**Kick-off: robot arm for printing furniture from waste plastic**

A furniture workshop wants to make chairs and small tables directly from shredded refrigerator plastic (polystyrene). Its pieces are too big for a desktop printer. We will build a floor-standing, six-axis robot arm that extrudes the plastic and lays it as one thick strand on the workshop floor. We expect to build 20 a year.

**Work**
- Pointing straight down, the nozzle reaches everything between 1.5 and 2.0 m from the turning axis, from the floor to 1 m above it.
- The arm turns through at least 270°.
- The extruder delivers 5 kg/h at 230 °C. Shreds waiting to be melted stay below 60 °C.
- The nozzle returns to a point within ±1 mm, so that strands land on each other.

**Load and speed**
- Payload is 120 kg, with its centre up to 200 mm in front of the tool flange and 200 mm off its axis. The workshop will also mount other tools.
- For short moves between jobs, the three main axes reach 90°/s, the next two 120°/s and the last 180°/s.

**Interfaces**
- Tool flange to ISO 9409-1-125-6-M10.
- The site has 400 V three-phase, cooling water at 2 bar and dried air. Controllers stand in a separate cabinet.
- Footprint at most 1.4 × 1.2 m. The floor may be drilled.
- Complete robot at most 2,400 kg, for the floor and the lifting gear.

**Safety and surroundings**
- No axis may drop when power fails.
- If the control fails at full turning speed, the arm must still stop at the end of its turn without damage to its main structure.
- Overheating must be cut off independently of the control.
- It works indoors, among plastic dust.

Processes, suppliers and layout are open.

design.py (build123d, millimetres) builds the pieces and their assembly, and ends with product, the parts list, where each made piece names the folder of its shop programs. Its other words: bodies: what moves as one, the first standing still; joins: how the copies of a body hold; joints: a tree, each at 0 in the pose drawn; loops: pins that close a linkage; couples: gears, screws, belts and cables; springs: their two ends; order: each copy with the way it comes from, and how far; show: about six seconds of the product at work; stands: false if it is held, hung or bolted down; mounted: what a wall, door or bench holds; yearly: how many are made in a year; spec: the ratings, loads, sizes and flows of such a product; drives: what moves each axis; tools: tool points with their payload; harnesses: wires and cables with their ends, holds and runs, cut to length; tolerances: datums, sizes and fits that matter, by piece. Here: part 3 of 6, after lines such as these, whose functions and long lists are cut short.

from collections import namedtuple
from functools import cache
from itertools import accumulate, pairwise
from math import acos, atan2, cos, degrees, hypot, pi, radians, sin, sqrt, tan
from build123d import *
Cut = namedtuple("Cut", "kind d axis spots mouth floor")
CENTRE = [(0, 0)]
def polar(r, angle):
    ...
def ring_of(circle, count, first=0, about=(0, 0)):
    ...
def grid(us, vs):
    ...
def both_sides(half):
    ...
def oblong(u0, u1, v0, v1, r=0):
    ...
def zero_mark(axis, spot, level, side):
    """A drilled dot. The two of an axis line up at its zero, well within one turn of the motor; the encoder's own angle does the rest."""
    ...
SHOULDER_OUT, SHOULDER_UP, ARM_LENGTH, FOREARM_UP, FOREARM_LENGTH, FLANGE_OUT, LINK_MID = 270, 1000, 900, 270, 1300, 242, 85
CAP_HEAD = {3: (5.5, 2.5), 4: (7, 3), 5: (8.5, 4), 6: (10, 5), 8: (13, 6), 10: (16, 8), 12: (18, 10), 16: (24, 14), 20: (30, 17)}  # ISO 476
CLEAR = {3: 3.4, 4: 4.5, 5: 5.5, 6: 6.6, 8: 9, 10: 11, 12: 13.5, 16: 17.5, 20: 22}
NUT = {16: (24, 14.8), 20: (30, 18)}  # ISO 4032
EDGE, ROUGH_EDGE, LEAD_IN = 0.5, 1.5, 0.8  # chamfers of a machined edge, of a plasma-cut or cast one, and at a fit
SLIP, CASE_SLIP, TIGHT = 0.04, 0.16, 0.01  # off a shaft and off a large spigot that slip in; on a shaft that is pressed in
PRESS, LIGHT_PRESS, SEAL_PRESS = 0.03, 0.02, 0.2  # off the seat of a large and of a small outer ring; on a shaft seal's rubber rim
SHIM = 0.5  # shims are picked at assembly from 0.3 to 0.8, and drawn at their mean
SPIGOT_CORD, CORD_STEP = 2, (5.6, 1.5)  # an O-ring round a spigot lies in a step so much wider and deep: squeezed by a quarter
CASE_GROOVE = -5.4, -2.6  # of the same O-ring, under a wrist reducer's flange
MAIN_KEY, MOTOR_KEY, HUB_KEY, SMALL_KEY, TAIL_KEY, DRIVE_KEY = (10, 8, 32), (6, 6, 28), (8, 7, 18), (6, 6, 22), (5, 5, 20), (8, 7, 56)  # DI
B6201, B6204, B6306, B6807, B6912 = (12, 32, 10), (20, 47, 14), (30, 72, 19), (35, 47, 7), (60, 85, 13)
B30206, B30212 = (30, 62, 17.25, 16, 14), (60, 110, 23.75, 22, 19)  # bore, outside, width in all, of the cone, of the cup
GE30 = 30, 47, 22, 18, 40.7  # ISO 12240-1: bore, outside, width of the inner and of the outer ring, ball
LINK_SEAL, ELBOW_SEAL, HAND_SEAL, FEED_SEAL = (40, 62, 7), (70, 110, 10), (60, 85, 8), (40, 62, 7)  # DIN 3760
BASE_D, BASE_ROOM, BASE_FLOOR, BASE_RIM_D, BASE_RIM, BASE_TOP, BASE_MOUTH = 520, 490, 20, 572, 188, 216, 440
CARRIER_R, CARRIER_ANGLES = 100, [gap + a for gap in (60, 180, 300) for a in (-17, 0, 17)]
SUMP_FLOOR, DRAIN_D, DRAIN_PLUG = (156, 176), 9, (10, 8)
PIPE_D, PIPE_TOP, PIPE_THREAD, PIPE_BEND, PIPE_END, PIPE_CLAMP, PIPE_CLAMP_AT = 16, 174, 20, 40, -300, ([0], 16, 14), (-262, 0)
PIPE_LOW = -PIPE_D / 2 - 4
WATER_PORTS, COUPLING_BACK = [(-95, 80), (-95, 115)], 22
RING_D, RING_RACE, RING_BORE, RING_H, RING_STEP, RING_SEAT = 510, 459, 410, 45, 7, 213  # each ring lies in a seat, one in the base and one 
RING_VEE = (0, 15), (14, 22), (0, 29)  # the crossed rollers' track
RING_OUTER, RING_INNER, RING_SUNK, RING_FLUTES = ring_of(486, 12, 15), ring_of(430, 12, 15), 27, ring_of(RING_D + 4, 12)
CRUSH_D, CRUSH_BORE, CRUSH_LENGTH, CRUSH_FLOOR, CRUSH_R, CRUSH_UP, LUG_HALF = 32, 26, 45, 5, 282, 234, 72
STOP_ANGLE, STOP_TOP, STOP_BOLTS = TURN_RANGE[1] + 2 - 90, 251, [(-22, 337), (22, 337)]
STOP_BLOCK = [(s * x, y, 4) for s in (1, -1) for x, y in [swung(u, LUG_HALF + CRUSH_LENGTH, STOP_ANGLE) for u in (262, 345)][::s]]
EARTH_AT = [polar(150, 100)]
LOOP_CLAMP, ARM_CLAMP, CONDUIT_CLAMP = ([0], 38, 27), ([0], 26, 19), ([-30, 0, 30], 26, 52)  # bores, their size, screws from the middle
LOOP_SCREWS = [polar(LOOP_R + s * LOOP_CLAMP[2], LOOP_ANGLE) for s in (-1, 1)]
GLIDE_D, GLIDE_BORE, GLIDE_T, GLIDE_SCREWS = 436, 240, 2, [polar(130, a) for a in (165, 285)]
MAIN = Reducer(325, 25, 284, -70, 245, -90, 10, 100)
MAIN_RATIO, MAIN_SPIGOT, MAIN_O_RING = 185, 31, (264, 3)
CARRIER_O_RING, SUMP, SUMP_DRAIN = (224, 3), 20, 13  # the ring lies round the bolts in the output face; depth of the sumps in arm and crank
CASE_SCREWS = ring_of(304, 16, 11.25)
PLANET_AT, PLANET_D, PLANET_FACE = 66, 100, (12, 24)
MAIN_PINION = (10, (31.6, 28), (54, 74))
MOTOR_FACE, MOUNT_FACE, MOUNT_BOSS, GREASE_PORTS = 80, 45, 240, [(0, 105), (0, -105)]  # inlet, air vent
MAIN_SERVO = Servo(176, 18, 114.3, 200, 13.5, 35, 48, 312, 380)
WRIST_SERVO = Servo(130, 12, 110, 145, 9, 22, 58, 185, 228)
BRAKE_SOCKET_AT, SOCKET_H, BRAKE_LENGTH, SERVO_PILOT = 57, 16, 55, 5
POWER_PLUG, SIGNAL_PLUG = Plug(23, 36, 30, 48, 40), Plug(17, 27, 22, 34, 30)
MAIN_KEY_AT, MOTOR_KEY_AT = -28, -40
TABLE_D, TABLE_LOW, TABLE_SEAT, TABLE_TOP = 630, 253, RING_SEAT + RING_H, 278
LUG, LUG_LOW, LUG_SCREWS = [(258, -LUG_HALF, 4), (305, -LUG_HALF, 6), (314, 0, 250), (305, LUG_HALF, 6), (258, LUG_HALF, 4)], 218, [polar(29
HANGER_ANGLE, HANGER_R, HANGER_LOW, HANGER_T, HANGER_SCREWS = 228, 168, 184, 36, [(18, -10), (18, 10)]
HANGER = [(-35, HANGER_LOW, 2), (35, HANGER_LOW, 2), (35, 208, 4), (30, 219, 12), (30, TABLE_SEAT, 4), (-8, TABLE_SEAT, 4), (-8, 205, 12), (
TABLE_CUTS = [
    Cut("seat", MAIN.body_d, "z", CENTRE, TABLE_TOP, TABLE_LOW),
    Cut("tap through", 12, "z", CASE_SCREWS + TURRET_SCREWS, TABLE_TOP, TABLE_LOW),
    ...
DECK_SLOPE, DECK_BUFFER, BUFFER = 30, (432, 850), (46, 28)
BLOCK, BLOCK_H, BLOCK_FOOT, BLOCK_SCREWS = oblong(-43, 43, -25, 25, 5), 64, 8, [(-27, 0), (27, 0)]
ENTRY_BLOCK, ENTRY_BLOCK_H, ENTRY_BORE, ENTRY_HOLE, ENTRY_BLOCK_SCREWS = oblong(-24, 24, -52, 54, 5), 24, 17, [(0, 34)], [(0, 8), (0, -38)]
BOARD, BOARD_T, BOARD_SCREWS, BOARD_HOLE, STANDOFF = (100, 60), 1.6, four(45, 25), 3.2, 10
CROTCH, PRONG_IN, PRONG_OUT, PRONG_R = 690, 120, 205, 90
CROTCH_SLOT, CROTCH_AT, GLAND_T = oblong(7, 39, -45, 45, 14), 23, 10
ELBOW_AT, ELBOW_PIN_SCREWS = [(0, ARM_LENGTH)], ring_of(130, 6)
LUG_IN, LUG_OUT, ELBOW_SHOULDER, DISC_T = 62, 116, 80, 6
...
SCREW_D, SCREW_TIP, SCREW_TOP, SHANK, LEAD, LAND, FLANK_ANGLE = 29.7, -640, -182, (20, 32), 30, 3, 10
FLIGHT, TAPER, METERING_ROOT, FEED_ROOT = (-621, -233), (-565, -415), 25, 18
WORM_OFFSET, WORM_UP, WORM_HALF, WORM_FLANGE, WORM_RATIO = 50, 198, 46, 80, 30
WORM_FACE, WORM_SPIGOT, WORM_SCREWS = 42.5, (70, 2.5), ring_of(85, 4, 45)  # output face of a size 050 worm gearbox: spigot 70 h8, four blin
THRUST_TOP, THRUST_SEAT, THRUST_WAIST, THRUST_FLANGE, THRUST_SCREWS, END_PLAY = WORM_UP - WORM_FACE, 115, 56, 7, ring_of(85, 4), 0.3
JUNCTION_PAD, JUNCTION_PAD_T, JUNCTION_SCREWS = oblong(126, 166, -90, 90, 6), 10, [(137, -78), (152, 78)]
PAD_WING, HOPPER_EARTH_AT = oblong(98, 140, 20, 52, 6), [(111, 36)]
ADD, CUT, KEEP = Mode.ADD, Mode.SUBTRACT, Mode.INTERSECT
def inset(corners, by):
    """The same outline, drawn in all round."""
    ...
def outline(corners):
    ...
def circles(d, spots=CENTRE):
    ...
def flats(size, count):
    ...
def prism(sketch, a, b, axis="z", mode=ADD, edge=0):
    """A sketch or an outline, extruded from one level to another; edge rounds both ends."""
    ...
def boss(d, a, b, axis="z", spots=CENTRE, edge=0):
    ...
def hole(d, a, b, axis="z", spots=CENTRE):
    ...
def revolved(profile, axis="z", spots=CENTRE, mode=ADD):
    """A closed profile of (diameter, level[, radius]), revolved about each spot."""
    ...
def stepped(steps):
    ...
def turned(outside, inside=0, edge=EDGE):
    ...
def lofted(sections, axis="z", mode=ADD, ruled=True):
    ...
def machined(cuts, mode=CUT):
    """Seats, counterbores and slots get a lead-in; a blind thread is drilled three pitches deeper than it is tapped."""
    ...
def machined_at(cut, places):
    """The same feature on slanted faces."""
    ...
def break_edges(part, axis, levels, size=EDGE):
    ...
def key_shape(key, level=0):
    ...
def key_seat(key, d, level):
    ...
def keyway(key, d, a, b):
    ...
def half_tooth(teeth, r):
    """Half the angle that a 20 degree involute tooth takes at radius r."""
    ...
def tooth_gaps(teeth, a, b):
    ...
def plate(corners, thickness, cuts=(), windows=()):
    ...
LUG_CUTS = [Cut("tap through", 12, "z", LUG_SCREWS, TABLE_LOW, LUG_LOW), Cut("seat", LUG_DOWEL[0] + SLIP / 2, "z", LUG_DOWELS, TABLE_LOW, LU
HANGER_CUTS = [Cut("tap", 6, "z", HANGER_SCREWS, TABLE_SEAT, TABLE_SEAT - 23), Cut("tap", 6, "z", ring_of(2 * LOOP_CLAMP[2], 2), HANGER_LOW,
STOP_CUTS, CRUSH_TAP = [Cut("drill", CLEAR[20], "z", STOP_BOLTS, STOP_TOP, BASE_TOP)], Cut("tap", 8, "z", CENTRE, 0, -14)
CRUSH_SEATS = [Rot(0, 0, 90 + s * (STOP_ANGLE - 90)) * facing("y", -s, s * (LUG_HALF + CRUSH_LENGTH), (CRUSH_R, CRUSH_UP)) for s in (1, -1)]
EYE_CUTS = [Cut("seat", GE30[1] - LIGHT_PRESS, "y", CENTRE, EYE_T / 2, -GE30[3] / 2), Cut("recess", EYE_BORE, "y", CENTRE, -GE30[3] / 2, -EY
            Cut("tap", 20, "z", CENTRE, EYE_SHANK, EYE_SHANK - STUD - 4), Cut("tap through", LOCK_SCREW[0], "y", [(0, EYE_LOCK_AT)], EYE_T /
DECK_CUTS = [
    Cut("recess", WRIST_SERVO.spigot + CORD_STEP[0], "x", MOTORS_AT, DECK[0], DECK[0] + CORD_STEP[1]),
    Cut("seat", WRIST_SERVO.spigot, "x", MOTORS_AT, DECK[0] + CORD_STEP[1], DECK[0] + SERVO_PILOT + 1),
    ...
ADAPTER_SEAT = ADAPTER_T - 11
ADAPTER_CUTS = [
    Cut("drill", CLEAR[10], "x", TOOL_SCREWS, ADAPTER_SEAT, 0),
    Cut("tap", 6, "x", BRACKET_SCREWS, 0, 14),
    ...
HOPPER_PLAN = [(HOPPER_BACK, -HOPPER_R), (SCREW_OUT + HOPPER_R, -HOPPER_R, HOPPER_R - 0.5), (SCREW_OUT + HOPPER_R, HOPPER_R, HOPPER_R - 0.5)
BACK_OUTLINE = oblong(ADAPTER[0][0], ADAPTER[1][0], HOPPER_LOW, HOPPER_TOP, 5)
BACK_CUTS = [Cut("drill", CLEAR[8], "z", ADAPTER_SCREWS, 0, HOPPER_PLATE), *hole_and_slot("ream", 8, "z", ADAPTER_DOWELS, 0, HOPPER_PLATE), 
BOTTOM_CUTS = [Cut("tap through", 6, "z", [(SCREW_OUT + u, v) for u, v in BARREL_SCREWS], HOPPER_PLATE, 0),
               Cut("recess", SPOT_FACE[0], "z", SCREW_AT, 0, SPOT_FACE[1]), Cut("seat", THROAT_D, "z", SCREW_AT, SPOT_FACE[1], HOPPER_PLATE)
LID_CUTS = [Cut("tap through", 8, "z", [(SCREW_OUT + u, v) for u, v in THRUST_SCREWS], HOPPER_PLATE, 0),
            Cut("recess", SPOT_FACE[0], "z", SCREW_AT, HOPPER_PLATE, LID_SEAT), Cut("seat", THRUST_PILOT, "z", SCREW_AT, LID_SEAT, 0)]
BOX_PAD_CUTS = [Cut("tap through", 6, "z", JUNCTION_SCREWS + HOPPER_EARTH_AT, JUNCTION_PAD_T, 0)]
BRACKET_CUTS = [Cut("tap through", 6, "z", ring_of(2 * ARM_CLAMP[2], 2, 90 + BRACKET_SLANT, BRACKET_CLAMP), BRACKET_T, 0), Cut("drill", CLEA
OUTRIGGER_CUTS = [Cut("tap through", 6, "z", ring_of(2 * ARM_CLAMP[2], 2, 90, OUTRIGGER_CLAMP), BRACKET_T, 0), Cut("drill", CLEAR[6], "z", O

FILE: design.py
def make_elbow_shim():
    return plate(circles(ELBOW_PIN[3][0]), SHIM, windows=[circles(ELBOW_SEAL[0] + 1), circles(CLEAR[8], ELBOW_PIN_SCREWS)])


def make_link_shim():
    return plate(circles(LINK_PIN[-1][0]), SHIM, windows=[circles(LINK_SEAL[0] + 1), circles(CLEAR[6], LINK_PIN_SCREWS)])


def make_glide_sheet():
    return plate(circles(GLIDE_D), GLIDE_T, windows=[circles(GLIDE_BORE), circles(CLEAR[6], LOOP_SCREWS + GLIDE_SCREWS), circles(44, EARTH_AT)])


def gasket(corners, screws):
    return plate(corners, GASKET_T, windows=[inset(corners, RIM), circles(CLEAR[6], screws)])


def make_large_gasket():
    return gasket(LARGE_COVER, LARGE_COVER_SCREWS)


def make_small_gasket():
    return gasket(SMALL_COVER, SMALL_COVER_SCREWS)


def make_hopper_back():
    with BuildPart() as part:
        prism(BACK_OUTLINE, 0, HOPPER_PLATE)
        break_edges(part, "z", (0, HOPPER_PLATE))
        machined(BACK_CUTS)
    return part.part


def make_hopper_bottom():
    return plate(HOPPER_PLAN, HOPPER_PLATE, BOTTOM_CUTS)


def make_hopper_lid():
    return plate(HOPPER_PLAN, HOPPER_PLATE, LID_CUTS, [circles(FILLER[1], FILLER_AT)])


def make_box_pad():
    return plate(outline(JUNCTION_PAD) + outline(PAD_WING), JUNCTION_PAD_T, BOX_PAD_CUTS)


def make_conduit_bracket():
    return plate(BRACKET, BRACKET_T, BRACKET_CUTS)


def make_conduit_outrigger():
    return plate(OUTRIGGER, BRACKET_T, OUTRIGGER_CUTS)


def make_hopper_shell():
    low, high = HOPPER_LOW + HOPPER_PLATE, HOPPER_TOP - HOPPER_PLATE
    with BuildPart() as part:
        with BuildSketch(Plane.XY.offset(low)):
            with Locations((SCREW_OUT, 0)):
                for r, mode in ((HOPPER_R, ADD), (HOPPER_R - HOPPER_T, CUT)):
                    Circle(r, mode=mode)
                    Rectangle(SCREW_OUT - HOPPER_BACK, 2 * r, align=(Align.MAX, Align.CENTER), mode=mode)
        extrude(amount=high - low)
    return part.part


def make_turn_table():
    with BuildPart() as part:
        boss(TABLE_D, TABLE_LOW, TABLE_TOP)
        break_edges(part, "z", (TABLE_LOW, TABLE_TOP), ROUGH_EDGE)
        machined(TABLE_CUTS)
    return part.part


def make_stop_lug():
    with BuildPart() as part:
        prism(LUG, LUG_LOW, TABLE_LOW)
        machined(LUG_CUTS)
    return part.part


def make_stop_block():
    with BuildPart() as part:
        prism(STOP_BLOCK, BASE_TOP, STOP_TOP)
        machined(STOP_CUTS)
        machined_at(CRUSH_TAP, CRUSH_SEATS)
    return part.part


def make_loop_hanger():
    with BuildPart() as part:
        prism(HANGER, -HANGER_T / 2, HANGER_T / 2, "y")
        machined(HANGER_CUTS)
    return part.part


def make_balancer_eye():
    with BuildPart() as part:
        prism(EYE, -EYE_T / 2, EYE_T / 2, "y")
        machined(EYE_CUTS)
    return part.part


def deck_outline():
    half, (u, v) = WRIST_SERVO.square / 2, MOTORS_AT[1]
    with BuildSketch() as sketch:
        with Locations(*AXIS_AT):
            Circle(NOSE_D / 2)
        with Locations(MOTORS_AT[0]):
            RectangleRounded(2 * half, 2 * half, 10)
        with Locations((0, v)):
            RectangleRounded(2 * (u + half), 2 * half, 10)
        fillet([p for p in sketch.vertices() if abs(hypot(p.X, p.Y - FOREARM_UP) - NOSE_D / 2) < 0.01], 12)
    return sketch.sketch


def make_motor_deck():
    with BuildPart() as part:
        prism(deck_outline(), *DECK, "x")
        break_edges(part, "x", DECK)
        machined(DECK_CUTS)
    return part.part


def make_tool_adapter():
    with BuildPart() as part:
        prism(ADAPTER, 0, ADAPTER_T, "x")
        prism(oblong(ADAPTER[0][0], ADAPTER[1][0], -ADAPTER_CHANNEL, ADAPTER_CHANNEL), ADAPTER_SEAT, ADAPTER_T, "x", CUT)
        break_edges(part, "x", (0, ADAPTER_T))
        boss(TOOL_RECESS - SLIP, -ADAPTER_PILOT, 0, "x")  # ISO 9409-1-125
        machined(ADAPTER_CUTS)
    return part.part


def make_backup_board():
    return plate(oblong(-BOARD[0] / 2, BOARD[0] / 2, -BOARD[1] / 2, BOARD[1] / 2), BOARD_T, windows=[circles(BOARD_HOLE, BOARD_SCREWS)])


# ---- Turned pieces: outside, bore, drilled features, key seats (key, shaft diameter, level)
Round = namedtuple("Round", "outside inside cuts keys", defaults=(0, (), ()))
BEND_APEX, TWIST_APEX = FOREARM_LENGTH + BEND_CROSS, FOREARM_LENGTH + TWIST_CROSS
BEND_WHEEL, TWIST_WHEEL, GEAR_BORE = WHEELS_AT[1], WHEELS_AT[2] + FACE, B6204[0]
FLANGE_BACK, FEED_CONE = HAND_END + TWIST_UNIT.output, THRUST_SEAT - B30206[2]
MOTOR_MOUNT = Round((MAIN.flange, (MAIN.flange_d, MOUNT_FACE), (MOUNT_BOSS, MOTOR_FACE)), (MAIN.flange, (MAIN.body_d, MAIN_SPIGOT + 0.1), (170, 56),
                    (MAIN_SERVO.spigot, MOTOR_FACE - CORD_STEP[1]), (MAIN_SERVO.spigot + CORD_STEP[0], MOTOR_FACE)), [
    Cut("drill", CLEAR[12], "z", CASE_SCREWS, MAIN.flange, MOUNT_FACE),
    Cut("tap", 12, "z", ring_of(MAIN_SERVO.circle, 4, 45), MOTOR_FACE, MOTOR_FACE - 20),
    Cut("tap", 6, "z", GREASE_PORTS, MOTOR_FACE, MOTOR_FACE - 10),
    Cut("drill", 5, "z", GREASE_PORTS, MAIN_SPIGOT, MOTOR_FACE - 11)])
ELBOW_PIN_ROUND = Round(ELBOW_PIN, 0, [
    Cut("drill", CLEAR[8], "z", ELBOW_PIN_SCREWS, ELBOW_PIN[3][1], PRONG_OUT),
    Cut("counterbore", 15, "z", ELBOW_PIN_SCREWS, ELBOW_PIN[3][1], PRONG_OUT + 5),
    Cut("tap", 12, "z", CENTRE, ELBOW_PIN[-1][1], ELBOW_PIN[-1][1] - 24)])
LINK_PIN_ROUND = Round(LINK_PIN, 0, [Cut("drill", CLEAR[6], "z", LINK_PIN_SCREWS, LINK_PIN[-1][1], EAR_OUT)])
LINK_SPACER = Round((LINK_LAND + B30206[2], (LINK_SEAL[0], EAR_IN)), 30.1)
BALANCER_PIN_ROUND = Round(BALANCER_PIN, 13)
CRUSH_TUBE = Round((0, (CRUSH_D, CRUSH_LENGTH)), CLEAR[8], [Cut("recess", CRUSH_BORE, "z", CENTRE, CRUSH_LENGTH, CRUSH_FLOOR)])
GREASE_DISC = Round((0, (B30212[1] - 1, DISC_T)), 0, [Cut("recess", 98, "z", CENTRE, DISC_T, 1.5)])  # dished to clear the cage of a 30212
CAN_FOOT = Round([*stepped((EYE_SHANK - STUD, (20, EYE_SHANK - 5), (16.4, EYE_SHANK), (STUD_HUB, FOOT_LEVELS[0]))), (CAN_D - 14, FOOT_LEVELS[0]), (CAN_D, FOOT_LEVELS[0] + 7), (CAN_D, CAN[0]),
                  *stepped((CAN[0], (CAN_BORE + 1, FOOT_LEVELS[1]), (CAN_THREAD, FOOT_LEVELS[2])))])
BUSH_SEAT = HEAD[0] - 2 * PILOT_H
CAN_HEAD = Round((BUSH_SEAT, (SPRING_PILOTS[1], HEAD[0] - PILOT_H), (SPRING_PILOTS[0], HEAD[0]), (CAN_BORE - 0.6, CAN[1]), (CAN_D, CAN_RIM)), (BUSH_SEAT, (ROD_BUSH, HEAD[1]), (CAN_D - 20, CAN_RIM)))
CAN_TUBE = Round((CAN[0], (CAN_D, CAN[1])), (CAN[0], (CAN_THREAD, CAN_THREAD_END), (CAN_BORE, CAN[1])), [Cut("tap through", LOCK_SCREW[0], "x", [(0, CAN_LOCK_AT)], -CAN_D / 2, -CAN_BORE / 2)])
BALANCER_ROD = Round((0, (20, STUD - 5), (16.4, STUD), (ROD_D, ROD_LENGTH - STUD), (16.4, ROD_LENGTH - STUD + 5), (20, ROD_LENGTH)))
PISTON_ROUND = Round(PISTON, 0, [Cut("tap through", 20, "z", CENTRE, PISTON[0], STUD)])
CENTRING_RING = Round((WRIST_JOINT - 8, (WRIST_PILOT - CASE_SLIP, WRIST_JOINT + 7.8)), WRIST_PILOT - 14)
BEND_TAIL = Round((BEND_WHEEL - 4.5, (30 + TIGHT, BEND_WHEEL - 1.6), (CIRCLIP_30[0], BEND_WHEEL), (30 + TIGHT, BEND_WHEEL + WHEEL_HUB), (BEND_TUBE[0] - SLIP / 2, BEND_TUBE[2]), (BEND_TUBE[1] - TUBE_PLAY, BEND_TUBE[2] + TUBE_SPIGOT)),
                  19, (), [(HUB_KEY, 30, BEND_WHEEL + WHEEL_HUB / 2)])
BEND_NOSE = Round((BEND_TUBE[3] - TUBE_SPIGOT, (BEND_TUBE[1] - TUBE_PLAY, BEND_TUBE[3]), (BEND_TUBE[0], BEND_TUBE[3] + 25), (38, FOREARM_LENGTH + BEND_BEARING_AT), (30 + TIGHT, BEND_APEX - BEVEL_FRONT),
                   (CIRCLIP_30[0], BEND_APEX - BEVEL_FRONT + 1.6), (30 + TIGHT, BEND_APEX - BEVEL_FRONT + 4.5)), 19, (), [(HUB_KEY, 30, BEND_APEX - BEVEL_BACK + HUB_KEY[2] / 2)])
TAIL_END = TWIST_WHEEL - WHEEL_HUB - B6201[2]  # wheel and bearing are drawn on by the thread in this end, so no force reaches the wrist
TWIST_TAIL = Round((TAIL_END, (12 + TIGHT, TWIST_WHEEL - WHEEL_HUB), (15 + TIGHT, TWIST_WHEEL), (18, TWIST_WHEEL + 14), (TWIST_TUBE[0], TWIST_TUBE[2]), (TWIST_TUBE[1] - TUBE_PLAY, TWIST_TUBE[2] + TUBE_SPIGOT)),
                   0, [Cut("tap", 5, "z", CENTRE, TAIL_END, TAIL_END + 11)], [(TAIL_KEY, 15, TWIST_WHEEL - WHEEL_HUB / 2 + 1)])
TWIST_END = TWIST_APEX - BEVEL_FRONT - 1
TWIST_NOSE = Round((TWIST_TUBE[3] - TUBE_SPIGOT, (TWIST_TUBE[1] - TUBE_PLAY, TWIST_TUBE[3]), (TWIST_TUBE[0], TWIST_TUBE[3] + 18), (26, FOREARM_LENGTH + TWIST_BEARING_AT), (GEAR_BORE + TIGHT, TWIST_END)), 0,
                   [Cut("tap", 6, "z", CENTRE, TWIST_END, TWIST_END - 12)], [(SMALL_KEY, GEAR_BORE, TWIST_APEX - BEVEL_KEY_AT)])
CLIP_GROOVE = TWIST_BEARING_AT + B6204[2], TWIST_BEARING_AT + B6204[2] + CIRCLIP_47[2] + 0.1
CARTRIDGE = Round((NECK_ROOMS[0][1], (CARTRIDGE_D - SLIP / 2, DOG_AT - (DOG[0] + SLIP) / 2), (2 * DOG_TIP, DOG_AT + (DOG[0] + SLIP) / 2), (CARTRIDGE_D - SLIP / 2, CARTRIDGE_END)),
                  (NECK_ROOMS[0][1], (41, TWIST_BEARING_AT), (B6204[1] - LIGHT_PRESS, CARTRIDGE_END)))
QUILL_SLEEVE = Round((BEVEL_BACK + 1, (QUILL_D - SLIP / 2, FORK_FLOOR), (QUILL_FLANGE, QUILL_TOP)), (BEVEL_BACK + 1, (B6204[1], BEVEL_BACK + B6204[2]), (41, QUILL_TOP - B6204[2]), (B6204[1], QUILL_TOP)),
                     [Cut("drill", CLEAR[6], "z", ring_of(QUILL_CIRCLE, 4, 45), QUILL_TOP, FORK_FLOOR)])
QUILL_ENDS = BEVEL_FRONT + 1, GEAR_LEVEL + FACE - 1
QUILL_SHAFT = Round((QUILL_ENDS[0], (GEAR_BORE + TIGHT, BEVEL_BACK + B6204[2]), (26, QUILL_TOP - B6204[2]), (GEAR_BORE + TIGHT, QUILL_ENDS[1])), 0,
                    [Cut("tap", 6, "z", CENTRE, end, end + s * 12) for end, s in zip(QUILL_ENDS, (1, -1))], [(SMALL_KEY, GEAR_BORE, BEVEL_KEY_AT), (SMALL_KEY, GEAR_BORE, GEAR_KEY_AT)])
IDLER_POST_ROUND = Round(IDLER_POST, 0, [Cut("tap", 8, "z", CENTRE, IDLER_POST[-1][1], IDLER_POST[-1][1] - 15)])
HAND_CAP = Round([(104, -HAND_CAP_T), (122, -1), (122, 0), (HAND_BORE + 6 - SLIP, 0), (HAND_BORE + 6 - SLIP, 5)], 0, [
    Cut("drill", CLEAR[6], "z", HAND_CAP_SCREWS, -HAND_CAP_T, 0), Cut("recess", 11, "z", HAND_CAP_SCREWS, -HAND_CAP_T, -4)])
TOOL_FLANGE = Round((FLANGE_BACK, (FLANGE_D - SLIP, FLANGE_OUT)), (FLANGE_BACK, (TWIST_UNIT.pilot, FLANGE_OUT - 8), (TOOL_RECESS, FLANGE_OUT)), [
    Cut("drill", CLEAR[10], "z", FLANGE_SCREWS, FLANGE_OUT, FLANGE_BACK),
    Cut("recess", 17, "z", FLANGE_SCREWS, FLANGE_OUT, FLANGE_OUT - 11),
    Cut("tap through", 10, "z", TOOL_SCREWS, FLANGE_OUT, FLANGE_BACK),
    Cut("seat", 10, "z", TOOL_DOWEL, FLANGE_OUT, FLANGE_BACK),
    zero_mark("x", (0, FLANGE_BACK + 6), -FLANGE_D / 2, -1)])
THRUST_LOW, THRUST_FOOT = int(FEED_CONE) - FEED_SEAL[2] - 1, HOPPER_TOP - SPOT_FACE[1]
THRUST_HOUSING = Round((THRUST_LOW, (THRUST_PILOT - SLIP, THRUST_FOOT), (BARREL_FLANGE[0], THRUST_FOOT + THRUST_FLANGE), (THRUST_WAIST, THRUST_TOP - THRUST_FLANGE), (BARREL_FLANGE[0], THRUST_TOP)),
                       (THRUST_LOW, (B30206[1] - PRESS, THRUST_SEAT), (54, THRUST_SEAT + 2), (42, THRUST_TOP - WORM_SPIGOT[1] - 0.5), (WORM_SPIGOT[0], THRUST_TOP)),
                       [Cut("drill", CLEAR[8], "z", THRUST_SCREWS, THRUST_TOP, THRUST_FOOT), Cut("drill", CLEAR[8], "z", WORM_SCREWS, THRUST_TOP, THRUST_TOP - THRUST_FLANGE)])
CROSS_PIN_AT, FEED_TOP = SCREW_TOP - SHANK[1] / 2, WORM_UP + WORM_HALF + END_PLAY  # the melt pushes the shaft up into its bearing; empty, it hangs on its washer
FEED_SHAFT = Round((SCREW_TOP - SHANK[1], (FEED_SEAL[0], FEED_CONE), (30 + TIGHT, THRUST_SEAT + 4), (25 - SLIP / 2, FEED_TOP)),
                   (SCREW_TOP - SHANK[1], (SHANK[0], SCREW_TOP), (0, FEED_TOP)), [Cut("ream", 8, "y", [(0, CROSS_PIN_AT)], 20, -20), Cut("tap", 10, "z", CENTRE, FEED_TOP, FEED_TOP - 16)], [(DRIVE_KEY, 25, WORM_UP)])
BARREL_SEAT = HOPPER_LOW - BARREL_FLANGE[1]
BARREL_GROOVES = sorted([BARREL_NECK, WATER_WAY, *((bore + 0.2, z - GROOVE_W / 2, z + GROOVE_W / 2) for (bore, _), z in zip(JACKET_O_RINGS, JACKET_GROOVES))], key=lambda groove: groove[1])
BARREL = Round((BARREL_END, *(step for d, a, b in BARREL_GROOVES for step in ((UPPER_LAND if a > WATER_WAY[1] else BARREL_D, a), (d, b))), (UPPER_LAND, BARREL_SEAT),
                (BARREL_FLANGE[0], HOPPER_LOW + SPOT_FACE[1]), (THROAT_D - SLIP, HOPPER_LOW + HOPPER_PLATE)),
               [(36, BARREL_END), (36, NOZZLE_HOLDER[3][1] + 3), (BARREL_BORE, NOZZLE_HOLDER[3][1] + 3), (BARREL_BORE, HOPPER_LOW), (THROAT_D - 6, HOPPER_LOW + HOPPER_PLATE)],
               [Cut("drill", CLEAR[6], "z", BARREL_SCREWS, HOPPER_LOW + SPOT_FACE[1], BARREL_SEAT), Cut("tap", 6, "y", PROBES_AT, BARREL_D / 2, BARREL_D / 2 - 10)])
JACKET_PORTS, PORT_SEAT = grid((26, -26), [sum(WATER_WAY[1:]) / 2]), 38

JACKET_BORE = [(BARREL_D + JACKET_PLAY, JACKET[0]), (BARREL_D + JACKET_PLAY, WATER_WAY[1] - JACKET_CONE / 2), (UPPER_LAND + JACKET_PLAY, WATER_WAY[1] + JACKET_CONE / 2),
               (UPPER_LAND + JACKET_PLAY, JACKET[1] - JACKET_CONE), (JACKET_MOUTH, JACKET[1])]
WATER_JACKET = Round((JACKET[0], (HEATER_D, JACKET[1])), JACKET_BORE, [
    Cut("recess", 24, "y", JACKET_PORTS, HEATER_D / 2, PORT_SEAT),
    Cut("fine tap through", 10, "y", JACKET_PORTS, PORT_SEAT, 17),
    Cut("tap through", 6, "y", [(0, JACKET_LOCK)], HEATER_D / 2, BARREL_D / 2 - 1)])
HOLDER_ROUND = Round(NOZZLE_HOLDER, (NOZZLE_HOLDER[0], (20, NOZZLE[-1][1] + 3), (14, NOZZLE_HOLDER[3][1])))
NOZZLE_ROUND = Round(NOZZLE, [(NOZZLE_BORE, NOZZLE[0][1]), *((d, NOZZLE[1][1] + d / 2 * tan(radians(20))) for d in (NOZZLE_BORE, NOZZLE_WAY)), (NOZZLE_WAY, NOZZLE[-1][1])])


def spun(outside, inside=0, cuts=(), keys=(), edge=EDGE):
    with BuildPart() as part:
        turned(outside, inside, edge)
        machined(cuts)
        for key in keys:
            key_seat(*key)
    return part.part


def tube(d, bore, a, b):
    return spun((a, (d, b)), bore, edge=0)


def make_motor_mount():
    return spun(*MOTOR_MOUNT)


def make_elbow_pin():
    return spun(*ELBOW_PIN_ROUND)


def make_link_pin():
    return spun(*LINK_PIN_ROUND)


def make_link_spacer():
    return spun(*LINK_SPACER)


def make_balancer_pin():
    return spun(*BALANCER_PIN_ROUND)


def make_crush_tube():
    return spun(*CRUSH_TUBE)


def make_grease_disc():
    """Clamped behind an elbow bearing's cup, it closes the bore on the inner side."""
    return spun(*GREASE_DISC)


def make_bearing_cartridge():
    with BuildPart() as part:
        turned(CARTRIDGE.outside, CARTRIDGE.inside)
        hole(CIRCLIP_47[1], *CLIP_GROOVE)
    return part.part


def make_can_foot():
    return with_flats(CAN_FOOT, *FOOT_FLATS)


def make_can_head():
    return spun(*CAN_HEAD)


def make_balancer_rod():
    return with_flats(BALANCER_ROD, *ROD_FLATS)


def make_balancer_piston():
    return with_flats(PISTON_ROUND, *PISTON_FLATS)


def make_centring_ring():
    return spun(*CENTRING_RING)


def make_bend_shaft_tail():
    return spun(*BEND_TAIL)


def make_bend_shaft_nose():
    return spun(*BEND_NOSE)


def make_twist_shaft_tail():
    return spun(*TWIST_TAIL)


def make_twist_shaft_nose():
    return spun(*TWIST_NOSE)


def make_quill_sleeve():
    return spun(*QUILL_SLEEVE)


def make_quill_shaft():
    return spun(*QUILL_SHAFT)


def make_idler_post():
    return with_flats(IDLER_POST_ROUND, *POST_FLATS)


def make_wrist_body_cap():
    return spun(*HAND_CAP)


def make_tool_flange():
    return spun(*TOOL_FLANGE)


def make_thrust_housing():
    return spun(*THRUST_HOUSING)


def make_feed_shaft():
    return spun(*FEED_SHAFT)


def make_barrel():
    return spun(*BARREL)


def make_water_jacket():
    return spun(*WATER_JACKET)


def make_balancer_can():
    return spun(*CAN_TUBE, edge=0)


def make_bend_shaft_tube():
    return tube(*BEND_TUBE)


def make_twist_shaft_tube():
    return tube(*TWIST_TUBE)


def bent_tube(d, bore, corners, radius):
    """Bent in one plane; corners are (x, z)."""
    with BuildPart() as part:
        with BuildLine(Plane.XZ) as path:
            FilletPolyline(*corners, radius=radius)
        with BuildSketch(path.line ^ 0):
            Circle(d / 2)
            Circle(bore / 2, mode=CUT)
        sweep()
    return part.part


PIPE_PATH = [(0, PIPE_TOP), (0, PIPE_LOW), (PIPE_END, PIPE_LOW)]
PIPE_TAP = Cut("fine tap through", DRAIN_PLUG[0], "x", [(0, PIPE_LOW)], PIPE_END, PIPE_END + DRAIN_PLUG[1] + 2)


def make_drain_pipe():
    with BuildPart() as part:
        add(bent_tube(PIPE_D, DRAIN_D, PIPE_PATH, PIPE_BEND))
        machined([PIPE_TAP])
    return part.part


def make_dip_tube():
    return bent_tube(*DIP_TUBE, DIP_PATH, DIP_BEND)


def make_filler_neck():
    return tube(*FILLER[:2], 0, FILLER[2])


def make_outer_spring():
    return tube(OUTER_SPRING[0], OUTER_SPRING[0] - 2 * OUTER_SPRING[1], 0, SPRING_FITTED)


def make_inner_spring():
    return tube(INNER_SPRING[0], INNER_SPRING[0] - 2 * INNER_SPRING[1], 0, SPRING_FITTED - 2 * PILOT_H)


def with_flats(body, size, a, b):
    with BuildPart() as part:
        turned(*body[:2])
        machined(body.cuts)
        for s in (1, -1):
            prism(oblong(-size, size, a, b), s * size / 2, s * size, "y", CUT)
    return part.part


def make_nozzle_holder():
    return with_flats(HOLDER_ROUND, *HOLDER_FLATS)


def make_nozzle():
    return with_flats(NOZZLE_ROUND, *NOZZLE_FLATS)


SCREW_COLLAR = SCREW_TOP - SHANK[1] - 6
SHANK_PLAY = 0.15  # the screw rocks on its cross pin and finds its own line in the barrel
SCREW_CORE = [(12, SCREW_TIP), (METERING_ROOT, SCREW_TIP + 8), (METERING_ROOT, TAPER[0]),
              *stepped((TAPER[1], (FEED_ROOT, SCREW_COLLAR), (SCREW_D, SCREW_TOP - SHANK[1]), (SHANK[0] - SHANK_PLAY, SCREW_TOP - 2))), (SHANK[0] - 2, SCREW_TOP - 1)]
SCREW_CUTS = [Cut("ream", 8, "y", [(0, CROSS_PIN_AT)], SHANK[0] / 2, -SHANK[0] / 2)]


def half_flight(r):
    return LAND / 2 + (SCREW_D / 2 - r) * tan(radians(FLANK_ANGLE))


def make_extruder_screw():
    """One unbroken right-hand flight: six turns feed, five melt on a tapered root, two meter; the depth falls 2.5 to 1."""
    with BuildPart() as turn:
        with BuildLine():
            Helix(LEAD, LEAD, SCREW_D / 2)
        with BuildSketch(Plane.XZ):
            Polygon(*both_sides([(r, half_flight(r)) for r in (SCREW_D / 2, FEED_ROOT / 2 - 1)]), align=None)
        sweep(is_frenet=True)
    with BuildPart() as part:
        turned(SCREW_CORE, edge=0)
        for level in range(FLIGHT[0] - LEAD // 2, FLIGHT[1] + LAND // 2, LEAD):
            with BuildPart(mode=Mode.PRIVATE) as flight:
                add(Pos(0, 0, level) * turn.part)
                prism(oblong(-SCREW_D, SCREW_D, -SCREW_D, SCREW_D), *FLIGHT, mode=KEEP)
            add(flight.part)
        machined(SCREW_CUTS)
    return part.part


# ---- Spur gears: teeth, levels of the teeth, blank, bore, key
Gear = namedtuple("Gear", "teeth levels outside inside key cuts", defaults=[()])


def tip(teeth):
    return MODULE * (teeth + 2)


def wheel(teeth, bore, key):
    return Gear(teeth, (0, FACE), (0, (tip(teeth), FACE), (bore + 20, WHEEL_HUB - 1.5), (bore + 10, WHEEL_HUB)), bore, key)


def pinion(teeth, wheel_at):
    a, b = wheel_at - 1, wheel_at + FACE + 1
    lock = Cut("tap through", 6, "x", [(0, PINION_LOCKS[a < PINION_LOCKS[0]])], PINION_HUB / 2, WRIST_SERVO.shaft / 2 + 2)
    return Gear(teeth, (a, b), (PINION_FOOT, (PINION_HUB, a), (tip(teeth), b), (PINION_HUB, max(b + 2, DECK[0] + WRIST_SERVO.shaft_length))), WRIST_SERVO.shaft, MOTOR_KEY, [lock])


def idler(teeth):
    return Gear(teeth, SIDE_LEVELS, (GEAR_LEVEL - 2, (IDLER_HUB[0], GEAR_LEVEL), (tip(teeth), SIDE_LEVELS[1]), IDLER_HUB), (GEAR_LEVEL - 2, (42, GEAR_LEVEL), (B6204[1] - LIGHT_PRESS, IDLER_HUB[1])), None)


SIDE_LEVELS = GEAR_LEVEL, GEAR_LEVEL + FACE
WHEELS = [wheel(teeth, bore, key) for (teeth, _), bore, key in zip(REAR_TEETH, WHEEL_BORES, (HUB_KEY, HUB_KEY, TAIL_KEY))]
PINIONS = [pinion(teeth, at) for (_, teeth), at in zip(REAR_TEETH, WHEELS_AT)]
SIDE_GEAR = Gear(SIDE_TEETH, SIDE_LEVELS, (QUILL_TOP, (27, QUILL_TOP + 2), (36, GEAR_LEVEL), (tip(SIDE_TEETH), SIDE_LEVELS[1])), GEAR_BORE, SMALL_KEY)
SMALL_IDLER, LARGE_IDLER = idler(SMALL_IDLER_TEETH), idler(LARGE_IDLER_TEETH)


def spur(gear):
    with BuildPart() as part:
        turned(gear.outside, gear.inside)
        tooth_gaps(gear.teeth, *gear.levels)
        if gear.key:
            keyway(gear.key, gear.inside, gear.outside[0], gear.outside[-1][1])
        machined(gear.cuts)
    return part.part


def make_roll_wheel():
    return spur(WHEELS[0])


def make_bend_wheel():
    return spur(WHEELS[1])


def make_twist_wheel():
    return spur(WHEELS[2])


def make_roll_pinion():
    return spur(PINIONS[0])


def make_bend_pinion():
    return spur(PINIONS[1])


def make_twist_pinion():
    return spur(PINIONS[2])


def make_side_gear():
    return spur(SIDE_GEAR)


def idler_gear(gear):
    with BuildPart() as part:
        add(spur(gear))
        hole(CIRCLIP_47[1], *IDLER_GROOVE)
    return part.part


def make_small_idler():
    return idler_gear(SMALL_IDLER)


def make_large_idler():
    return idler_gear(LARGE_IDLER)


# ---- Bought parts
@cache
def cap_screw(d, length):
    head, key = CAP_HEAD[d]
    with BuildPart() as part:
        turned((-length, (d, 0), (head, d)))
        prism(flats(key, 6), 0.45 * d, d, mode=CUT)
    return part.part


def set_screw(d, length):
    with BuildPart() as part:
        turned((-length, (d, 0)), edge=0.6)
        prism(flats(d / 2, 6), -d / 3, 0, mode=CUT)
    return part.part


@cache
def hex_nut(d):
    size, high = NUT[d]
    with BuildPart() as part:
        turned((0, (1.16 * size, high)), d, edge=0.06 * size)
        prism(flats(size, 6), 0, high, mode=KEEP)
    return part.part


@cache
def washer(size):
    return tube(size[1], size[0], 0, size[2])


def make_lock_screw():
    with BuildPart() as part:
        turned((0, LOCK_TIP, LOCK_SCREW), edge=0.3)
        prism(flats(3, 6), LOCK_SCREW[1] - 2, LOCK_SCREW[1], mode=CUT)
    return part.part


def make_gearmotor_bolt():
    with BuildPart() as part:
        turned((-16, (8, 0), (14.8, 5.3)), edge=0.6)
        prism(flats(13, 6), -16, 5.3, mode=KEEP)
    return part.part


def circlip(size):
    with BuildPart() as part:
        turned((0, (size[1], size[2])), size[0], edge=0)
        prism(oblong(0, size[1], -3, 3), 0, size[2], mode=CUT)
    return part.part


def spring_pin(d, length):
    with BuildPart() as part:
        turned((0, (d + PRESS, length)), d - 3)
        prism(oblong(0, d, -0.5, 0.5), 0, length, mode=CUT)
    return part.part


@cache
def parallel_key(key):
    with BuildPart() as part:
        prism(key_shape(key), 0, key[1], "x")
    return part.part


def ball_track(size, play=0):
    """The inner ring's outside; the outer ring is drawn with the balls and seals, and reaches into its groove."""
    d, outside, wide = size
    land = d + 0.32 * (outside - d) + play
    return (land, 0.3 * wide + play / 2), (land - 1.6, 0.7 * wide - play / 2), (land, wide - 5 * play)


@cache
def inner_ring(size):
    return spun((0, *ball_track(size)), size[0], edge=0.3)


@cache
def outer_ring(size):
    d, outside, wide = size
    land = outside - 0.3 * (outside - d)
    return spun((0, (outside, wide)), (0, (land, 0.5), *ball_track(size, 0.1), (land, wide)), edge=0.3)


def make_eye_bearing_inner():
    d, _, wide, _, ball = GE30
    with BuildPart() as part:
        Sphere(ball / 2)
        Cylinder(ball, wide, mode=KEEP)
        Hole(d / 2)
    return part.part


def make_eye_bearing_outer():
    d, outside, _, wide, ball = GE30
    with BuildPart() as part:
        turned((-wide / 2, (outside, wide / 2)), d)
        Sphere((ball + SLIP) / 2, mode=CUT)
    return part.part


def raceway(size, level):
    return size[1] - 0.38 * (size[1] - size[0]) + 0.5 * level


@cache
def cup(size):
    return spun((0, (size[1], size[4])), [(raceway(size, z) + 0.08, z) for z in (0, size[4])])


@cache
def cone(size):
    d, _, total, wide, cup_wide = size
    return spun([*((raceway(size, z), z) for z in (total - wide, cup_wide - 1)), (1.35 * d, cup_wide - 1), (1.35 * d, total)], d)


@cache
def lip_seal(size):
    d, outside, wide = size
    with BuildPart() as part:
        revolved([(d, 0), (d + 6, 0), (d + 6, wide - 2.5), (outside - 5, wide - 2.5), (outside - 5, 0), (outside + SEAL_PRESS, 0), (outside + SEAL_PRESS, wide), (d + 2, wide), (d, wide - 3)])
    return part.part


def make_slewing_outer_ring():
    with BuildPart() as part:
        turned((0, (RING_D - SLIP, RING_H - RING_STEP)), [(RING_RACE - SLIP + 0.1 + wide, z) for wide, z in ((0, 0), *RING_VEE, (0, RING_H - RING_STEP))])
        machined([Cut("drill", CLEAR[10], "z", RING_OUTER, RING_H, 0), Cut("recess", 17, "z", RING_OUTER, RING_H, RING_SUNK)])
        hole(8, 0, RING_H, spots=RING_FLUTES)
    return part.part


RING_TAPS = [Cut("tap", 10, "z", RING_INNER, RING_H, RING_H - 24)]


def make_slewing_inner_ring():
    return spun([(RING_RACE - SLIP + wide, z) for wide, z in ((0, RING_STEP), *RING_VEE, (0, RING_H))], RING_BORE, RING_TAPS)


def face_groove(ring, level, into):
    bore, cord = ring
    revolved(oblong(bore - 1, bore + 2.4 * cord, level, level + into * 0.75 * cord), mode=CUT)


def grooved_body(unit):
    """The steps of a wrist reducer's spigot, with the groove for the O-ring that seals it in its seat."""
    return (unit.body_d - CASE_SLIP, CASE_GROOVE[0]), (unit.body_d - 2 * CORD_STEP[1], CASE_GROOVE[1]), (unit.body_d - CASE_SLIP, 0)


def case_ring(unit):
    return Pos(0, 0, sum(CASE_GROOVE) / 2) * o_ring(unit.body_d - CORD_STEP[1] - SPIGOT_CORD, SPIGOT_CORD)


def make_main_reducer_case():
    with BuildPart() as part:
        turned((MAIN.body, (MAIN.body_d - CASE_SLIP, 0), (MAIN.flange_d, MAIN.flange), (MAIN.body_d - SLIP, MAIN_SPIGOT)), (MAIN.body, (MAIN.carrier_d + 0.1, -50), (262.1, -10), (MAIN.carrier_d + 0.1, MAIN_SPIGOT)))
        face_groove(MAIN_O_RING, MAIN_SPIGOT, -1)
        hole(CLEAR[12], 0, MAIN.flange, spots=CASE_SCREWS)
    return part.part


def reducer_carrier(play):
    """With the three spur gears on its eccentric shafts; without main bearings it has play along the axis."""
    with BuildPart() as part:
        turned((MAIN.output - 5, (MAIN.pilot - SLIP, MAIN.output), (MAIN.carrier_d, play - 50), (262, -10 - play), (MAIN.carrier_d, MAIN.back)))
        hole(40, MAIN.output - 5, MAIN.back)
        face_groove(CARRIER_O_RING, MAIN.output, 1)
        boss(24, MAIN.back, PLANET_FACE[1] + 3, spots=ring_of(2 * PLANET_AT, 3))
        boss(PLANET_D, *PLANET_FACE, spots=ring_of(2 * PLANET_AT, 3))
        hole(CLEAR[16], MAIN.output, MAIN.back, spots=[polar(CARRIER_R, a) for a in CARRIER_ANGLES])
    return part.part


def make_main_reducer_pinion():
    foot, top = MOTOR_FACE - MAIN_SERVO.shaft_length, MAIN_PINION[-1][1]
    with BuildPart() as part:
        turned(MAIN_PINION, (MAIN_PINION[0], (CLEAR[8], foot), (MAIN_SERVO.shaft, top)))
        keyway(MAIN_KEY, MAIN_SERVO.shaft, foot, top)
    return part.part


def o_ring(bore, cord):
    with BuildPart() as part:
        Torus((bore + cord) / 2, cord / 2)
    return part.part


def make_roll_reducer_case():
    u = ROLL_UNIT
    return spun((u.body, *grooved_body(u), (u.flange_d, u.flange), (u.body_d - 2, u.output - 4)), (u.body, (u.carrier_d + 0.1, -10), (200.1, 25), (u.carrier_d + 0.1, u.output - 4)),
                [Cut("drill", CLEAR[10], "z", ROLL_CASE_SCREWS, u.flange, 0)])


def make_roll_reducer_output():
    u = ROLL_UNIT
    with BuildPart() as part:
        turned((u.back, (u.carrier_d, -9.95), (200, 24.95), (u.carrier_d, u.output), (u.pilot - SLIP, u.output + 5)), (u.back, (68.1, -10), (80.1, 30), (ROLL_MOUTH, u.output + 5)))
        hole(CLEAR[12], u.back, u.output, spots=ROLL_BOLTS)
        for ring in (OUTPUT_O_RING, PILOT_O_RING):
            face_groove(ring, u.output, -1)
    return part.part


def race_track(play):
    return [(RACE_CIRCLE + play + wide, z) for wide, z in ((0, 0), *RACE_VEE, (0, RACE_W))]


def make_roll_bearing_outer():
    return spun((0, (RACE_D - SLIP, RACE_W)), race_track(0.1), [Cut("drill", CLEAR[10], "z", RACE_SCREWS, RACE_W, 0), Cut("recess", 17.5, "z", RACE_SCREWS, RACE_W, RACE_W - RACE_SUNK)])


def make_roll_bearing_inner():
    """Its own tapped holes are not used and are left out"""
    return spun(race_track(0), RACE_BORE)


def make_roll_reducer_input():
    at = WHEELS_AT[0] - ROLL_SEAT
    return spun((at - 5, (60, at - 2.15), (CIRCLIP_60[0], at), (60, at + WHEEL_HUB), (68, -9.95), (80, 29.95)), (at - 5, (B6807[1] - LIGHT_PRESS, at - 5 + B6807[2]), (43, 29.95)), keys=[(HUB_KEY, 60, at + WHEEL_HUB / 2)])


def make_bend_reducer_case():
    u = BEND_UNIT
    return spun((u.body, *grooved_body(u), (u.flange_d, u.flange)), (u.body, (u.carrier_d + 0.1, -36), (174.1, -8), (u.carrier_d + 0.1, u.flange)), [Cut("drill", CLEAR[8], "z", BEND_CASE_SCREWS, u.flange, 0)])


def make_bend_reducer_output():
    u = BEND_UNIT
    with BuildPart() as part:
        turned((u.output - 5, (u.pilot - SLIP, u.output), (u.carrier_d, -35.95), (174, -8.05), (u.carrier_d, u.back)), (u.output - 5, (0, -54), (20, -50), (46.1, -10), (38.1, u.back)))
        hole(CLEAR[10], u.back, u.output, spots=BEND_BOLTS)
        face_groove(OUTPUT_O_RING, u.output, 1)
    return part.part


BEND_INPUT_TAPS = [Cut("tap", 6, "z", CENTRE, QUILL_ENDS[1] - FORK_FLOOR, QUILL_ENDS[1] - FORK_FLOOR - 12)]


def make_bend_reducer_input():
    return spun((-49.95, (46, -10.05), (38, BEND_UNIT.back), (GEAR_BORE + TIGHT, QUILL_ENDS[1] - FORK_FLOOR)), 0, BEND_INPUT_TAPS, [(SMALL_KEY, GEAR_BORE, GEAR_KEY_AT - FORK_FLOOR)])

def make_twist_reducer_case():
    u = TWIST_UNIT
    return spun((u.body, *grooved_body(u), (u.flange_d, u.flange)), (u.body, (36.1, 0), (56.1, u.back - 0.05), (u.carrier_d + 6.1, 40), (u.carrier_d + 0.1, u.flange)),
                [Cut("drill", CLEAR[8], "z", TWIST_CASE_SCREWS, u.flange, 0), Cut("recess", 14, "z", TWIST_CASE_SCREWS, u.flange, TWIST_SUNK), zero_mark("x", (0, u.flange - 6), -u.flange_d / 2, -1)])


TWIST_OUTPUT_TAPS = [Cut("tap", 10, "z", FLANGE_SCREWS, TWIST_UNIT.output, TWIST_UNIT.output - 21)]


def make_twist_reducer_output():
    u = TWIST_UNIT
    return spun((u.back, (u.carrier_d + 6, 39.95), (u.carrier_d, u.output), (u.pilot - SLIP, u.output + 5)), 0, TWIST_OUTPUT_TAPS)


def make_twist_reducer_input():
    foot = QUILL_TOP - HAND_END
    with BuildPart() as part:
        turned((foot, (27, foot + 2), (36, 0.05), (56, TWIST_UNIT.back - 0.1)), (foot, (GEAR_BORE, foot + 31), (0, TWIST_UNIT.back - 0.1)))
        keyway(SMALL_KEY, GEAR_BORE, foot, foot + 31)
    return part.part


def sockets_of(servo):
    """Level and plug of the power, encoder and brake sockets."""
    return [(servo.length - 22, POWER_PLUG), ((servo.length + servo.cap) / 2, SIGNAL_PLUG), (BRAKE_SOCKET_AT, SIGNAL_PLUG)][:3 if servo is MAIN_SERVO else 2]


@cache
def servo_stator(servo):
    half = servo.square / 2
    with BuildPart() as part:
        prism(oblong(-half, half, -half, half, 10), 0, servo.flange)
        boss(servo.spigot - SLIP, -SERVO_PILOT, 0)
        boss(servo.square - 6, 0, servo.flange + 16)
        boss(servo.square - 1, servo.flange + 10, servo.flange + 14, edge=1)
        prism(flats(servo.square, 8), servo.flange + 16, servo.length)
        for level, plug in sockets_of(servo)[::2]:
            boss(plug.thread, half - 1, half + SOCKET_H, "x", [(0, level)])
        revolved([(0, -SERVO_PILOT), *stepped((-SERVO_PILOT, (servo.shaft + 6.1, 35), (half + 1, servo.length - BRAKE_LENGTH - 20), (25.1, servo.length - BRAKE_LENGTH), (1.5 * half, servo.length))), (0, servo.length)], mode=CUT)
        hole(servo.hole, 0, servo.flange, spots=ring_of(servo.circle, 4, 45))
    return part.part


ROTOR_TAPS = [Cut("tap", 8, "z", CENTRE, -MAIN_SERVO.shaft_length, 21 - MAIN_SERVO.shaft_length)]


def servo_rotor(servo, fit, shoulder, key, key_at, cuts=()):
    steps = (-servo.shaft_length, (servo.shaft + fit, shoulder), (servo.shaft + 6, 35.05), (servo.square / 2, servo.length - BRAKE_LENGTH - 20.05), (25, servo.length - 2), (10, servo.length + 20))
    return spun(steps, 0, cuts, [(key, servo.shaft, key_at)])


def make_main_servo_rotor():
    return servo_rotor(MAIN_SERVO, 0, -5, MAIN_KEY, MAIN_KEY_AT, ROTOR_TAPS)


def make_wrist_servo_rotor():
    return servo_rotor(WRIST_SERVO, -SLIP / 2, DECK[0] - PINION_FOOT, MOTOR_KEY, MOTOR_KEY_AT)


@cache
def servo_brake(servo):
    return spun((servo.length - BRAKE_LENGTH, (0.75 * servo.square, servo.length - 20), (0.65 * servo.square, servo.length - 8), (0.75 * servo.square, servo.length)), 26)


@cache
def servo_encoder(servo):
    return spun((servo.length, (76, servo.length + 8), (64, servo.length + 32)), (servo.length, (10.5, servo.length + 22), (0, servo.length + 32)))


@cache
def servo_cap(servo):
    d, (level, plug) = servo.square - 6, sockets_of(servo)[1]
    with BuildPart() as part:
        revolved([(0, servo.length), (d, servo.length), (d - 6, servo.cap, 6), (0, servo.cap)])
        prism(flats(servo.square - 2, 8), servo.length, servo.length + 10)
        boss(plug.thread, 50, servo.square / 2 + SOCKET_H, "x", [(0, level)])
        hole(d - 16, servo.length, servo.cap - 4)
        hole(12, servo.cap - 1.5, servo.cap)
    return part.part


@cache
def angled_plug(plug):
    with BuildPart() as part:
        turned((-12, (plug.nut, 8), (plug.body, 14), (plug.body + 4, 22), (plug.body, 24)), (-12, (plug.thread, 0), (0, 24)))
        revolved([(0, 23), (plug.body, 23), (plug.body, plug.rise + plug.body / 2, plug.body / 2 - 3), (0, plug.rise + plug.body / 2)])
        revolved([(0, 0), *stepped((0, (plug.body - 8, plug.reach - 12), (plug.body - 3, plug.reach))), (0, plug.reach)], "x", [(0, plug.rise)])
    return part.part


@cache
def mitre_gear(bore, hub, step, key, slot):
    """The apex is the origin; the teeth are those of the spur gear on the back cone."""
    r, virtual, lean = MODULE * BEVEL_TEETH / 2, BEVEL_TEETH * sqrt(2), sqrt(0.5)
    heights, small = (-1.3 * MODULE, -0.5 * MODULE, 0.25 * MODULE, MODULE), 1 - BEVEL_FACE * lean / r
    flank = [((r + h * lean) / (r - h * lean), half_tooth(virtual, r / lean + h) / lean) for h in heights]
    gap = [polar(slope, 180 / BEVEL_TEETH + s * (180 / BEVEL_TEETH - half)) for s in (1, -1) for slope, half in [*flank, (1.2, flank[-1][1])][::s]]
    crown = 2 * (r + MODULE * lean), r - MODULE * lean
    with BuildPart() as cutter:
        lofted([(z, [(u * z, v * z) for u, v in gap]) for z in (BEVEL_FRONT - 4, r + 4)])
    with BuildPart() as part:
        revolved([(bore, BEVEL_FRONT), (4 * r * small - 2 * BEVEL_FRONT, BEVEL_FRONT), (crown[0] * small, crown[1] * small), crown, (hub, 2 * r - hub / 2), (hub, BEVEL_BACK - 4),
                  (step, BEVEL_BACK - 4), (step, BEVEL_BACK), (bore, BEVEL_BACK)])
        with PolarLocations(0, BEVEL_TEETH):
            add(cutter.part, mode=CUT)
        keyway(key, bore, slot, BEVEL_BACK)
    return part.part


def saddle_clamp(clamp):
    bores, d, screw = clamp
    with BuildPart() as part:
        prism(oblong(-12, 12, -screw - 8, screw + 8, 3), 0, d + 8)
        hole(d, -12, 12, "x", [(y, d / 2 + 4) for y in bores])
        hole(CLEAR[6], 0, d + 8, spots=[(0, screw), (0, -screw)])
    return part.part


def make_conduit_gland():
    bores, d, screw = CONDUIT_CLAMP
    return plate(oblong(-20, 20, -screw - 12, screw + 12, 8), GLAND_T, windows=[circles(d, [(0, y) for y in bores]), circles(CLEAR[6], [(0, screw + 4), (0, -screw - 4)])])


def grommet(outside, bore, length):
    return spun((-length, (outside, 0), (outside + 4, 4)), bore)


def make_cable_entry():
    return plate(ENTRY_BLOCK, ENTRY_BLOCK_H, [Cut("recess", 9, "z", ENTRY_BLOCK_SCREWS, ENTRY_BLOCK_H, ENTRY_BLOCK_H - 8)], [circles(ENTRY_BORE, ENTRY_HOLE), circles(CLEAR[4], ENTRY_BLOCK_SCREWS)])


def make_buffer():
    with BuildPart() as part:
        revolved([(0, -11), (10, -11), (10, 0), (BUFFER[0], 0), (*BUFFER, 4), (0, BUFFER[1])])
    return part.part


def make_block_buffer():
    return plate(BLOCK, BLOCK_H, [Cut("recess", 14, "z", BLOCK_SCREWS, BLOCK_H, BLOCK_FOOT)], [circles(CLEAR[8], BLOCK_SCREWS)])


def make_grease_nipple():
    with BuildPart() as part:
        turned([(6, -5), (6, 3), (4.5, 5), (6.5, 7.5), (4, 10)], 2, edge=0)
        prism(flats(7, 6).cut(circles(2)), 0, 3)
    return part.part


def make_cover_plug():
    with BuildPart() as part:
        turned((-PLUG_THREAD, (10, 0), (14, 3)))
        prism(flats(5, 6), -1, 3, mode=CUT)
    return part.part


def make_dog_screw():
    with BuildPart() as part:
        turned((0, DOG, DOG_SCREW))
        prism(flats(5, 6), DOG_SCREW[1] - 5, DOG_SCREW[1], mode=CUT)
    return part.part


HOSE_FITTING, WATER_COUPLING = (-PLUG_THREAD, (10, 0), (12, 20)), (-COUPLING_BACK, (8.8, -PLUG_THREAD), (10, 0), (12, 28))


def fitting(steps):
    with BuildPart() as part:
        turned(steps)
        prism(flats(14, 6), 0, 7)
        hole(4, steps[0], steps[-1][1])
    return part.part


def make_air_nipple():
    with BuildPart() as part:
        turned((-10, (10, 0), (16, 26), (11, 40)))
        prism(flats(19, 6), 0, 14)
        hole(5.5, -10, 40)
    return part.part
